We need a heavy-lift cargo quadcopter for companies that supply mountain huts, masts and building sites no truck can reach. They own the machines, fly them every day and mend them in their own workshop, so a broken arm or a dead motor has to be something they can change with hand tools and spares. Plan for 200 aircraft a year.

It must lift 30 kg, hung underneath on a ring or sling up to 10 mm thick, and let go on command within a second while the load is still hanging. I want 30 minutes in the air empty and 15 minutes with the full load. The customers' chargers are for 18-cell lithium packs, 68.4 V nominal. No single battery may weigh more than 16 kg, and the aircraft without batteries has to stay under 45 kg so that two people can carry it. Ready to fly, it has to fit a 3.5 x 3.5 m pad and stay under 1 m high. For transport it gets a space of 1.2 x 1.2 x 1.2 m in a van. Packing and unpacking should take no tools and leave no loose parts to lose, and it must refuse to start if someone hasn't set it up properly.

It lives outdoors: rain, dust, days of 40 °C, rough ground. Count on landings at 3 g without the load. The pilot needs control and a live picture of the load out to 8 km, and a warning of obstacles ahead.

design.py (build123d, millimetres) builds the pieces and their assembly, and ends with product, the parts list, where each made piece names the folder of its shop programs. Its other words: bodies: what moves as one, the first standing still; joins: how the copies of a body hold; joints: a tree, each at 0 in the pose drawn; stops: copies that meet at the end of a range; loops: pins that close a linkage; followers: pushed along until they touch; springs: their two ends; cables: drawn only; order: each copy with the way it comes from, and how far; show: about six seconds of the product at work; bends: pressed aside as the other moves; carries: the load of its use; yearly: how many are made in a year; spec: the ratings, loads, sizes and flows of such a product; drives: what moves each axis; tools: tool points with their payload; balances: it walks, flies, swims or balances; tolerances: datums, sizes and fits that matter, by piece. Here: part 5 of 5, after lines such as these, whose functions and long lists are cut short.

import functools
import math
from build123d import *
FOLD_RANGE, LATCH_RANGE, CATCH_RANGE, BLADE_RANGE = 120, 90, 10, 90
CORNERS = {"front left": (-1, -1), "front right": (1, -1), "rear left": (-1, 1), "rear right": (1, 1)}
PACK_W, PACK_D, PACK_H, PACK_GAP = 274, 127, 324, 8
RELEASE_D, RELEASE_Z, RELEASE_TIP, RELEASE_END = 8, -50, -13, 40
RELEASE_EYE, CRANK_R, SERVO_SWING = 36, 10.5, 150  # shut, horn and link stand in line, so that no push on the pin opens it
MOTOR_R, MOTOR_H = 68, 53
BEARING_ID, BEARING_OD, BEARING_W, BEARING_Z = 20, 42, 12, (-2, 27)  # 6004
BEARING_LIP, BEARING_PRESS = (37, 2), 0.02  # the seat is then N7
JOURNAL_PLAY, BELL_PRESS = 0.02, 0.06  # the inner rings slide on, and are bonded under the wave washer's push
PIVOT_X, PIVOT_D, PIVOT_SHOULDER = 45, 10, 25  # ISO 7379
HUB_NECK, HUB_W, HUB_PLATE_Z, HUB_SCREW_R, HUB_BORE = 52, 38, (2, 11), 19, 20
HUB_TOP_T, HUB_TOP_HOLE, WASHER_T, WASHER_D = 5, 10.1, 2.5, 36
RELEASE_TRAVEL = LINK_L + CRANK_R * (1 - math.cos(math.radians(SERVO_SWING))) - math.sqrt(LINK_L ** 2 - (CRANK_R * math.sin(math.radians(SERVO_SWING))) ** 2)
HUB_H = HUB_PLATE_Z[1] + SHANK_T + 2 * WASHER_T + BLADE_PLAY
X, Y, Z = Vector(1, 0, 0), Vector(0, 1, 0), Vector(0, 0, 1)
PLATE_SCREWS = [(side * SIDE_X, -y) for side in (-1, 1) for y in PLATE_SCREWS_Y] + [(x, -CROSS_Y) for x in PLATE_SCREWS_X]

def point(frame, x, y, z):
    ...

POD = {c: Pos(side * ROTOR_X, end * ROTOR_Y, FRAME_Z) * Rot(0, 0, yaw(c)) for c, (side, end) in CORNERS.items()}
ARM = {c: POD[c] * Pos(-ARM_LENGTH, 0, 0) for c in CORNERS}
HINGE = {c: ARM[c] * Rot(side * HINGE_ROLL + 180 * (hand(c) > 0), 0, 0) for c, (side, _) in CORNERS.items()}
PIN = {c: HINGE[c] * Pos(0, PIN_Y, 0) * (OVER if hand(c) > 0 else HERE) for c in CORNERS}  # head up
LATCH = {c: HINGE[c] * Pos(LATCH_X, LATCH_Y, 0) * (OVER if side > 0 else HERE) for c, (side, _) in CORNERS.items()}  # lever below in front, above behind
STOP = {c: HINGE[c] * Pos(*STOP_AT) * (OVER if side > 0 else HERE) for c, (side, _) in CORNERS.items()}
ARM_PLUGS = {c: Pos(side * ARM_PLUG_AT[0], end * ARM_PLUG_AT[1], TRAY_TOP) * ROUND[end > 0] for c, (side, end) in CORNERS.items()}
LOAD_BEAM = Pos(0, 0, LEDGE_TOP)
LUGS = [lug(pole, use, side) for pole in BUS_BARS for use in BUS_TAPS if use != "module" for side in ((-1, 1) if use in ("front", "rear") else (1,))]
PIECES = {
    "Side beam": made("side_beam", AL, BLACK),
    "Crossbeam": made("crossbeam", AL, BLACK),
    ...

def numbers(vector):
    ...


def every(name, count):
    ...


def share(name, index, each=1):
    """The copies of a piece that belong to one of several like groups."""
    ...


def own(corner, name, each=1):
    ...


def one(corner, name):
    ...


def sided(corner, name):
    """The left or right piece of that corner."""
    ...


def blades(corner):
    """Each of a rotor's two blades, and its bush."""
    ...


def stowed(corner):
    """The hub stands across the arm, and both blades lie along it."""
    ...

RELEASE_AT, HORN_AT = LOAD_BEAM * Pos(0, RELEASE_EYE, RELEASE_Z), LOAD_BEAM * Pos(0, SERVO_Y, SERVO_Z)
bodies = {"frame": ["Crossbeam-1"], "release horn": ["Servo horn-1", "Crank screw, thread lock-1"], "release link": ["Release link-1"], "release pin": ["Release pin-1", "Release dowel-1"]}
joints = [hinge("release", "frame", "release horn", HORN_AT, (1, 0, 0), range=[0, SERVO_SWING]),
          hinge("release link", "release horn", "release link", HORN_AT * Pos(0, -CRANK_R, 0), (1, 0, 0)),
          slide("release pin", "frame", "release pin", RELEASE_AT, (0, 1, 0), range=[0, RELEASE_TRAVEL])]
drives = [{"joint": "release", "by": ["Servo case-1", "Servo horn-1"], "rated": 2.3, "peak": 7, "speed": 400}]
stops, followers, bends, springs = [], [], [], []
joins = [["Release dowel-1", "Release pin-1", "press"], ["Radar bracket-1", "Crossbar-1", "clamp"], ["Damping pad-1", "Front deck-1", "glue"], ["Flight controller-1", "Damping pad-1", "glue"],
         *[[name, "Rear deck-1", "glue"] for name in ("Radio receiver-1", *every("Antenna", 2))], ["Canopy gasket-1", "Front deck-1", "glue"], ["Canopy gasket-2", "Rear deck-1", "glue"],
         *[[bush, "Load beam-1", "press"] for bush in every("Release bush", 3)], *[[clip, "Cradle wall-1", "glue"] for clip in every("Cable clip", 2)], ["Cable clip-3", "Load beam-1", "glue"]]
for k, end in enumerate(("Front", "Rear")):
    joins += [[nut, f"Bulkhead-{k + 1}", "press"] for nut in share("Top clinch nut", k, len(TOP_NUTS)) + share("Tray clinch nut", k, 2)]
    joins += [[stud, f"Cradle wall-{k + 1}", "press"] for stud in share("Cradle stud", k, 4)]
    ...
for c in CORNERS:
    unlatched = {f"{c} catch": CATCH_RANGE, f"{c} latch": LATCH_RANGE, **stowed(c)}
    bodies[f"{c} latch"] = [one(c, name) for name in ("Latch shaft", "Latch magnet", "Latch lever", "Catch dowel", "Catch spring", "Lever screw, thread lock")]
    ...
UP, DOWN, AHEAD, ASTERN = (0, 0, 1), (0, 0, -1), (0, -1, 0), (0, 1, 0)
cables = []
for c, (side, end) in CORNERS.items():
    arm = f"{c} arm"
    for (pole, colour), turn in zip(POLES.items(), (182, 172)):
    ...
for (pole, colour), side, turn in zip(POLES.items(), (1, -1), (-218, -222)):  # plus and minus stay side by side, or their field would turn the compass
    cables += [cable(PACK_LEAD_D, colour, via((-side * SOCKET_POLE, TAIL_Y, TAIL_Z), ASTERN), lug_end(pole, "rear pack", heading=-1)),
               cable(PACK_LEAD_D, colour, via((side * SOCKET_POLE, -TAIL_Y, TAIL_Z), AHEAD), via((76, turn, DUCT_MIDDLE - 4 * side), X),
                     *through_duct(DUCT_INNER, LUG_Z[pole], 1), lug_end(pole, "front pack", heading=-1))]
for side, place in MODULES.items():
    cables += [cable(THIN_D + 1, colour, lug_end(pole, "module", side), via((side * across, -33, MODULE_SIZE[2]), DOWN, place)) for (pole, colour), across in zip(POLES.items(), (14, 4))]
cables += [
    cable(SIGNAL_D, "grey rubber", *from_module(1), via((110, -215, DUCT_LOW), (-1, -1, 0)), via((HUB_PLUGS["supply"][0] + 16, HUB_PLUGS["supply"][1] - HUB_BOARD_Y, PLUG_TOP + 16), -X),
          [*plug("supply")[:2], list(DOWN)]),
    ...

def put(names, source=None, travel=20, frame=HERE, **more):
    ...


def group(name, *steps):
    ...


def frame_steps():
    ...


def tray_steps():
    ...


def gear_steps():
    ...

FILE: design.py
def arm_steps(c):
    rings = list(zip(own(c, "Bearing outer ring", 2), own(c, "Bearing inner ring", 2)))
    return [group(f"{c} root", put(one(c, "Hinge root")), put(one(c, "Lever stop"), UP, 20, STOP[c]), put(one(c, "Hinge damper"), X, 35, HINGE[c]),
                  put([one(c, "Detent body"), one(c, "Detent ball")], -X, 35, HINGE[c]), put(one(c, "Latch switch"), -X, 30, HINGE[c]),
                  put(own(c, "Arm stop screw, thread lock", 2), X, 15, HINGE[c]), put(one(c, "Fold lock key"), DOWN, 15, HINGE[c]), put(one(c, "Fold lock spring"), UP, 20, HINGE[c]),
                  put(one(c, "Fold lock screw, thread lock"), UP, 60, HINGE[c])),
            group(f"{c} cam", put(one(c, "Latch shaft")), put(one(c, "Latch magnet"), -X, 10, LATCH[c])),
            group(f"{c} lever", put(one(c, "Latch lever")), put(one(c, "Catch spring"), UP, 10, LATCH[c]), put(one(c, "Safety catch"), UP, 15, LATCH[c]),
                  put(one(c, "Catch dowel"), Y, 20, LATCH[c])),
            group(f"{c} bell", put(one(c, "Rotor shaft")), put(one(c, "Rotor bell"), UP), put(one(c, "Magnet yoke"), DOWN, 60), put(one(c, "Wave washer"), DOWN, 55)),
            group(f"{c} motor", put(one(c, "Motor base")), put(own(c, "Lead bush", 3), UP, 45), put(one(c, "Stator"), UP, 40), put(rings[1], DOWN, 50), put(one(c, "Bearing spacer"), DOWN, 35), put(rings[0], DOWN),
                  put(f"@{c} bell", UP, 60), put(one(c, "Shaft shim"), DOWN, 10), put(one(c, "Shaft circlip"), DOWN, 10), put(one(c, "Bearing cover"), DOWN, 10),
                  put(own(c, "Cover screw, thread lock", 3), DOWN, 10)),
            group(f"{c} boom", put(one(c, "Arm socket")), *[put(bush, source, 15, PIN[c]) for bush, source in zip(own(c, "Hinge bush", 2), (UP, DOWN))],
                  put(sided(c, "Arm tube"), X, 90, ARM[c]), *[put(rivet, source, 15, HINGE[c]) for rivet, source in zip(own(c, "Tube rivet", 2), (UP, DOWN))]),
            group(f"{c} lamp", put(one(c, "Lens")), put(one(c, "Lamp board"), -X, 15, POD[c]), put(own(c, "Lamp screw", 2), -X, 20, POD[c])),
            group(f"{c} lid", put(one(c, "Pod lid")), put(one(c, "Speed controller"), DOWN), put(own(c, "Controller screw, thread lock", 4), UP, 15)),
            group(f"{c} wing", put(one(c, "Pod housing")), put(f"@{c} lid", UP, 70), put(own(c, "Lid screw, thread lock", 4), UP, 15), put(f"@{c} motor", UP),
                  put(own(c, "Motor screw, thread lock", 4), DOWN, 45), put(f"@{c} boom", DOWN, 40), put(f"@{c} lamp", DOWN, 40),
                  # All leads are wired to the controller from below, while the pod is open.
                  put(one(c, "Pod cap"), DOWN, 40), put(own(c, "Pod clamp screw, thread lock", 6), DOWN, 35), put(one(c, "Anti-twist screw, thread lock"), DOWN, 15)),
            put(f"@{c} root", X, 20, HINGE[c]), put(own(c, "Root screw, thread lock", 4), X, 50, HINGE[c]),
            # The arm's plugs go through root and corner block first; the bush rides on the leads' sleeve, and follows them in.
            put(one(c, "Loom bush"), X, 40, HINGE[c]), put(f"@{c} wing", X, 50, HINGE[c]),
            put(one(c, "Hinge pin"), UP, 70, PIN[c]), put(one(c, "Pin circlip"), DOWN, 10, PIN[c]),
            put(f"@{c} cam", DOWN, 70, LATCH[c]), put(f"@{c} lever", UP, 15, LATCH[c]), put(one(c, "Lever screw, thread lock"), UP, 15, LATCH[c]),
            put(one(c, "Arm lead plug"), AHEAD, 15, ARM_PLUGS[c])]


def deck_steps():
    """The harness is connected from above, before the decks shut the bays."""
    return [put(every("Deck gasket", 2), UP), *[put([f"Battery socket-{k + 1}", *share("Socket contact", k, 2)], UP, 40) for k in range(2)],
            put(every("Socket spacer", 8) + every("Deck edge washer", 4), UP), put(every("Battery socket screw, thread lock", 8), UP),
            put(every("Cable lug", len(LUGS)) + every("Ring terminal", 2), UP), {"put": every("Feed fuse", 2), "path": [[0, 0, 2], [0, -20, 0], [0, 0, 40]]},
            put(every("Lug screw, thread lock", len(LUGS)) + every("Terminal screw, thread lock", 4), UP, 15),
            group("nose deck", put("Front deck-1"), put("Deck grommet-1", UP, 10), put(every("Front canopy post", 4), UP), put("Damping pad-1", UP), put("Flight controller-1", UP), put("Positioning unit-1", UP),
                  put(share("Post screw, thread lock", 0, 4) + every("Unit screw, nylon patch", 2), DOWN, 10), put("Canopy gasket-1", UP)),
            group("tail deck", put("Rear deck-1"), put("Deck grommet-2", UP, 10), put(every("Rear canopy post", 4), UP), put(["Radio receiver-1", *every("Antenna", 2)], UP),
                  put(share("Post screw, thread lock", 1, 4), DOWN, 10), put("Canopy gasket-2", UP)),
            put("@nose deck", UP), put("@tail deck", UP), put(every("Pack ramp", 4), UP, 25),
            put(every("Deck screw, thread lock", 2 * len(PLATE_SCREWS)) + every("Deck edge screw, thread lock", 4), UP, 15),
            put(["Front canopy-1", "Rear canopy-1"], UP, 110), put(every("Sealing washer", 8), UP, 10), put(every("Canopy screw, nylon patch", 8), UP, 15)]


def propeller_steps(c):
    washers, discs = own(c, "Blade washer", 4), own(c, "Blade spring", 4)
    # The whole rotor is balanced on its motor to grade G 6.3, with putty on the outer walls of the bell's vents.
    return [*[group(f"{c} bushed blade {k + 1}", put(blade), put(bush, DOWN)) for k, (blade, bush) in enumerate(blades(c))],
            group(f"{c} propeller", put(one(c, "Propeller hub")), put(washers[::2], UP), put(f"@{c} bushed blade 1", UP), put(f"@{c} bushed blade 2", UP), put(washers[1::2], UP),
                  put(discs[::2], UP), put(discs[1::2], UP), put(one(c, "Hub top plate"), UP), put(own(c, "Blade bolt, thread lock", 2), UP, 45)),
            put(f"@{c} propeller", UP), put(own(c, "Hub screw, thread lock", 4), UP, 55)]


def pack_steps():
    clamps = [group(f"clamp {k}", put(f"Pack clamp-{k}"), put(f"Clamp pad-{k}", DOWN, 10)) for k in (1, 2)]
    return [*clamps, put(every("Battery", 2), UP, PACK_H), put("@clamp 1", UP), put("@clamp 2", UP), put(every("Battery thumb screw", 2), UP, 35)]


def on_all(joint, value):
    return {f"{c} {joint}": value for c in CORNERS}


product = {
    "name": "Heavy-lift cargo quadcopter drone",
    "yearly": 200,
    "pieces": PIECES,
    "bodies": bodies,
    "joins": joins,
    "joints": joints,
    "stops": stops,
    "followers": followers,
    "bends": bends,
    "springs": springs,
    "loops": [{"between": ["release link", "release pin"], "at": numbers(RELEASE_AT.position), "axis": [1, 0, 0]}],
    "drives": drives,
    "tools": [{"on": "Release pin-1", "at": numbers(point(LOAD_BEAM, 0, 0, RELEASE_Z)), "payload_kg": 30}],
    "carries": [{"on": ["Release pin-1"], "newtons": 900}],
    "balances": True,
    "cables": cables,
    "order": [*frame_steps(), *tray_steps(), *gear_steps(), *[step for c in CORNERS for step in arm_steps(c)], *deck_steps(),
              *[step for c in CORNERS for step in propeller_steps(c)], *pack_steps()],
    "show": [{"light": True, "seconds": 0.3},
             {"move": on_all("rotor", 720), "seconds": 1.2, "steady": True},
             {"move": {**on_all("rotor", 1440), "release": SERVO_SWING}, "seconds": 1, "steady": True},
             {"move": {**on_all("rotor", 2160), "release": 0}, "seconds": 1, "steady": True},
             {"move": {**{f"{c} rotor": 2160 + stowed(c)[f"{c} rotor"] for c in CORNERS}, **on_all("catch", CATCH_RANGE)}, "seconds": 0.7},
             {"move": {**on_all("blade 1", BLADE_RANGE), **on_all("blade 2", -BLADE_RANGE), **on_all("latch", LATCH_RANGE)}, "seconds": 1},
             {"move": on_all("fold", FOLD_RANGE), "seconds": 1.5}],
    "tolerances": {"Rotor bell": {"features": [{"at": [0, 0, MOTOR_H - 2], "d": BEARING_ID, "size": "H7"}]},
                   "Rotor shaft": {"features": [{"at": [0, 0, MOTOR_H - 2], "d": BEARING_ID + BELL_PRESS, "size": "h7"}]},
                   "Motor base": {"features": [{"at": [0, 0, BEARING_Z[1]], "d": BEARING_OD - BEARING_PRESS, "size": "JS7"}]},
                   "Blade washer": {"datums": [[WASHER_D / 3, 0, 0]], "features": [{"at": [WASHER_D / 3, 0, WASHER_T], "place": 0.05}]},
                   "Propeller hub": {"datums": [[0, HUB_NECK / 2 - 3, HUB_H]], "features": [{"at": [x, HUB_W / 3, HUB_PLATE_Z[1]], "place": 0.05} for x in (-PIVOT_X, PIVOT_X)]}},
    "spec": {"grams": 59000, "volts": 68.4, "watts": 6050, "run_hours": 0.5, "use": "outdoor", "rpm": 2700, "size": [None, None, 840],
             "loads": [{"on": one("front left", "Rotor shaft"), "newtons": 520, "way": [0, 0, 1]}],  # a rotor's full thrust
             "work": [{"drive": "release", "by": "motor", "out": "release pin", "travel": round(RELEASE_TRAVEL), "newtons": 180, "rated": 2300}]},
}
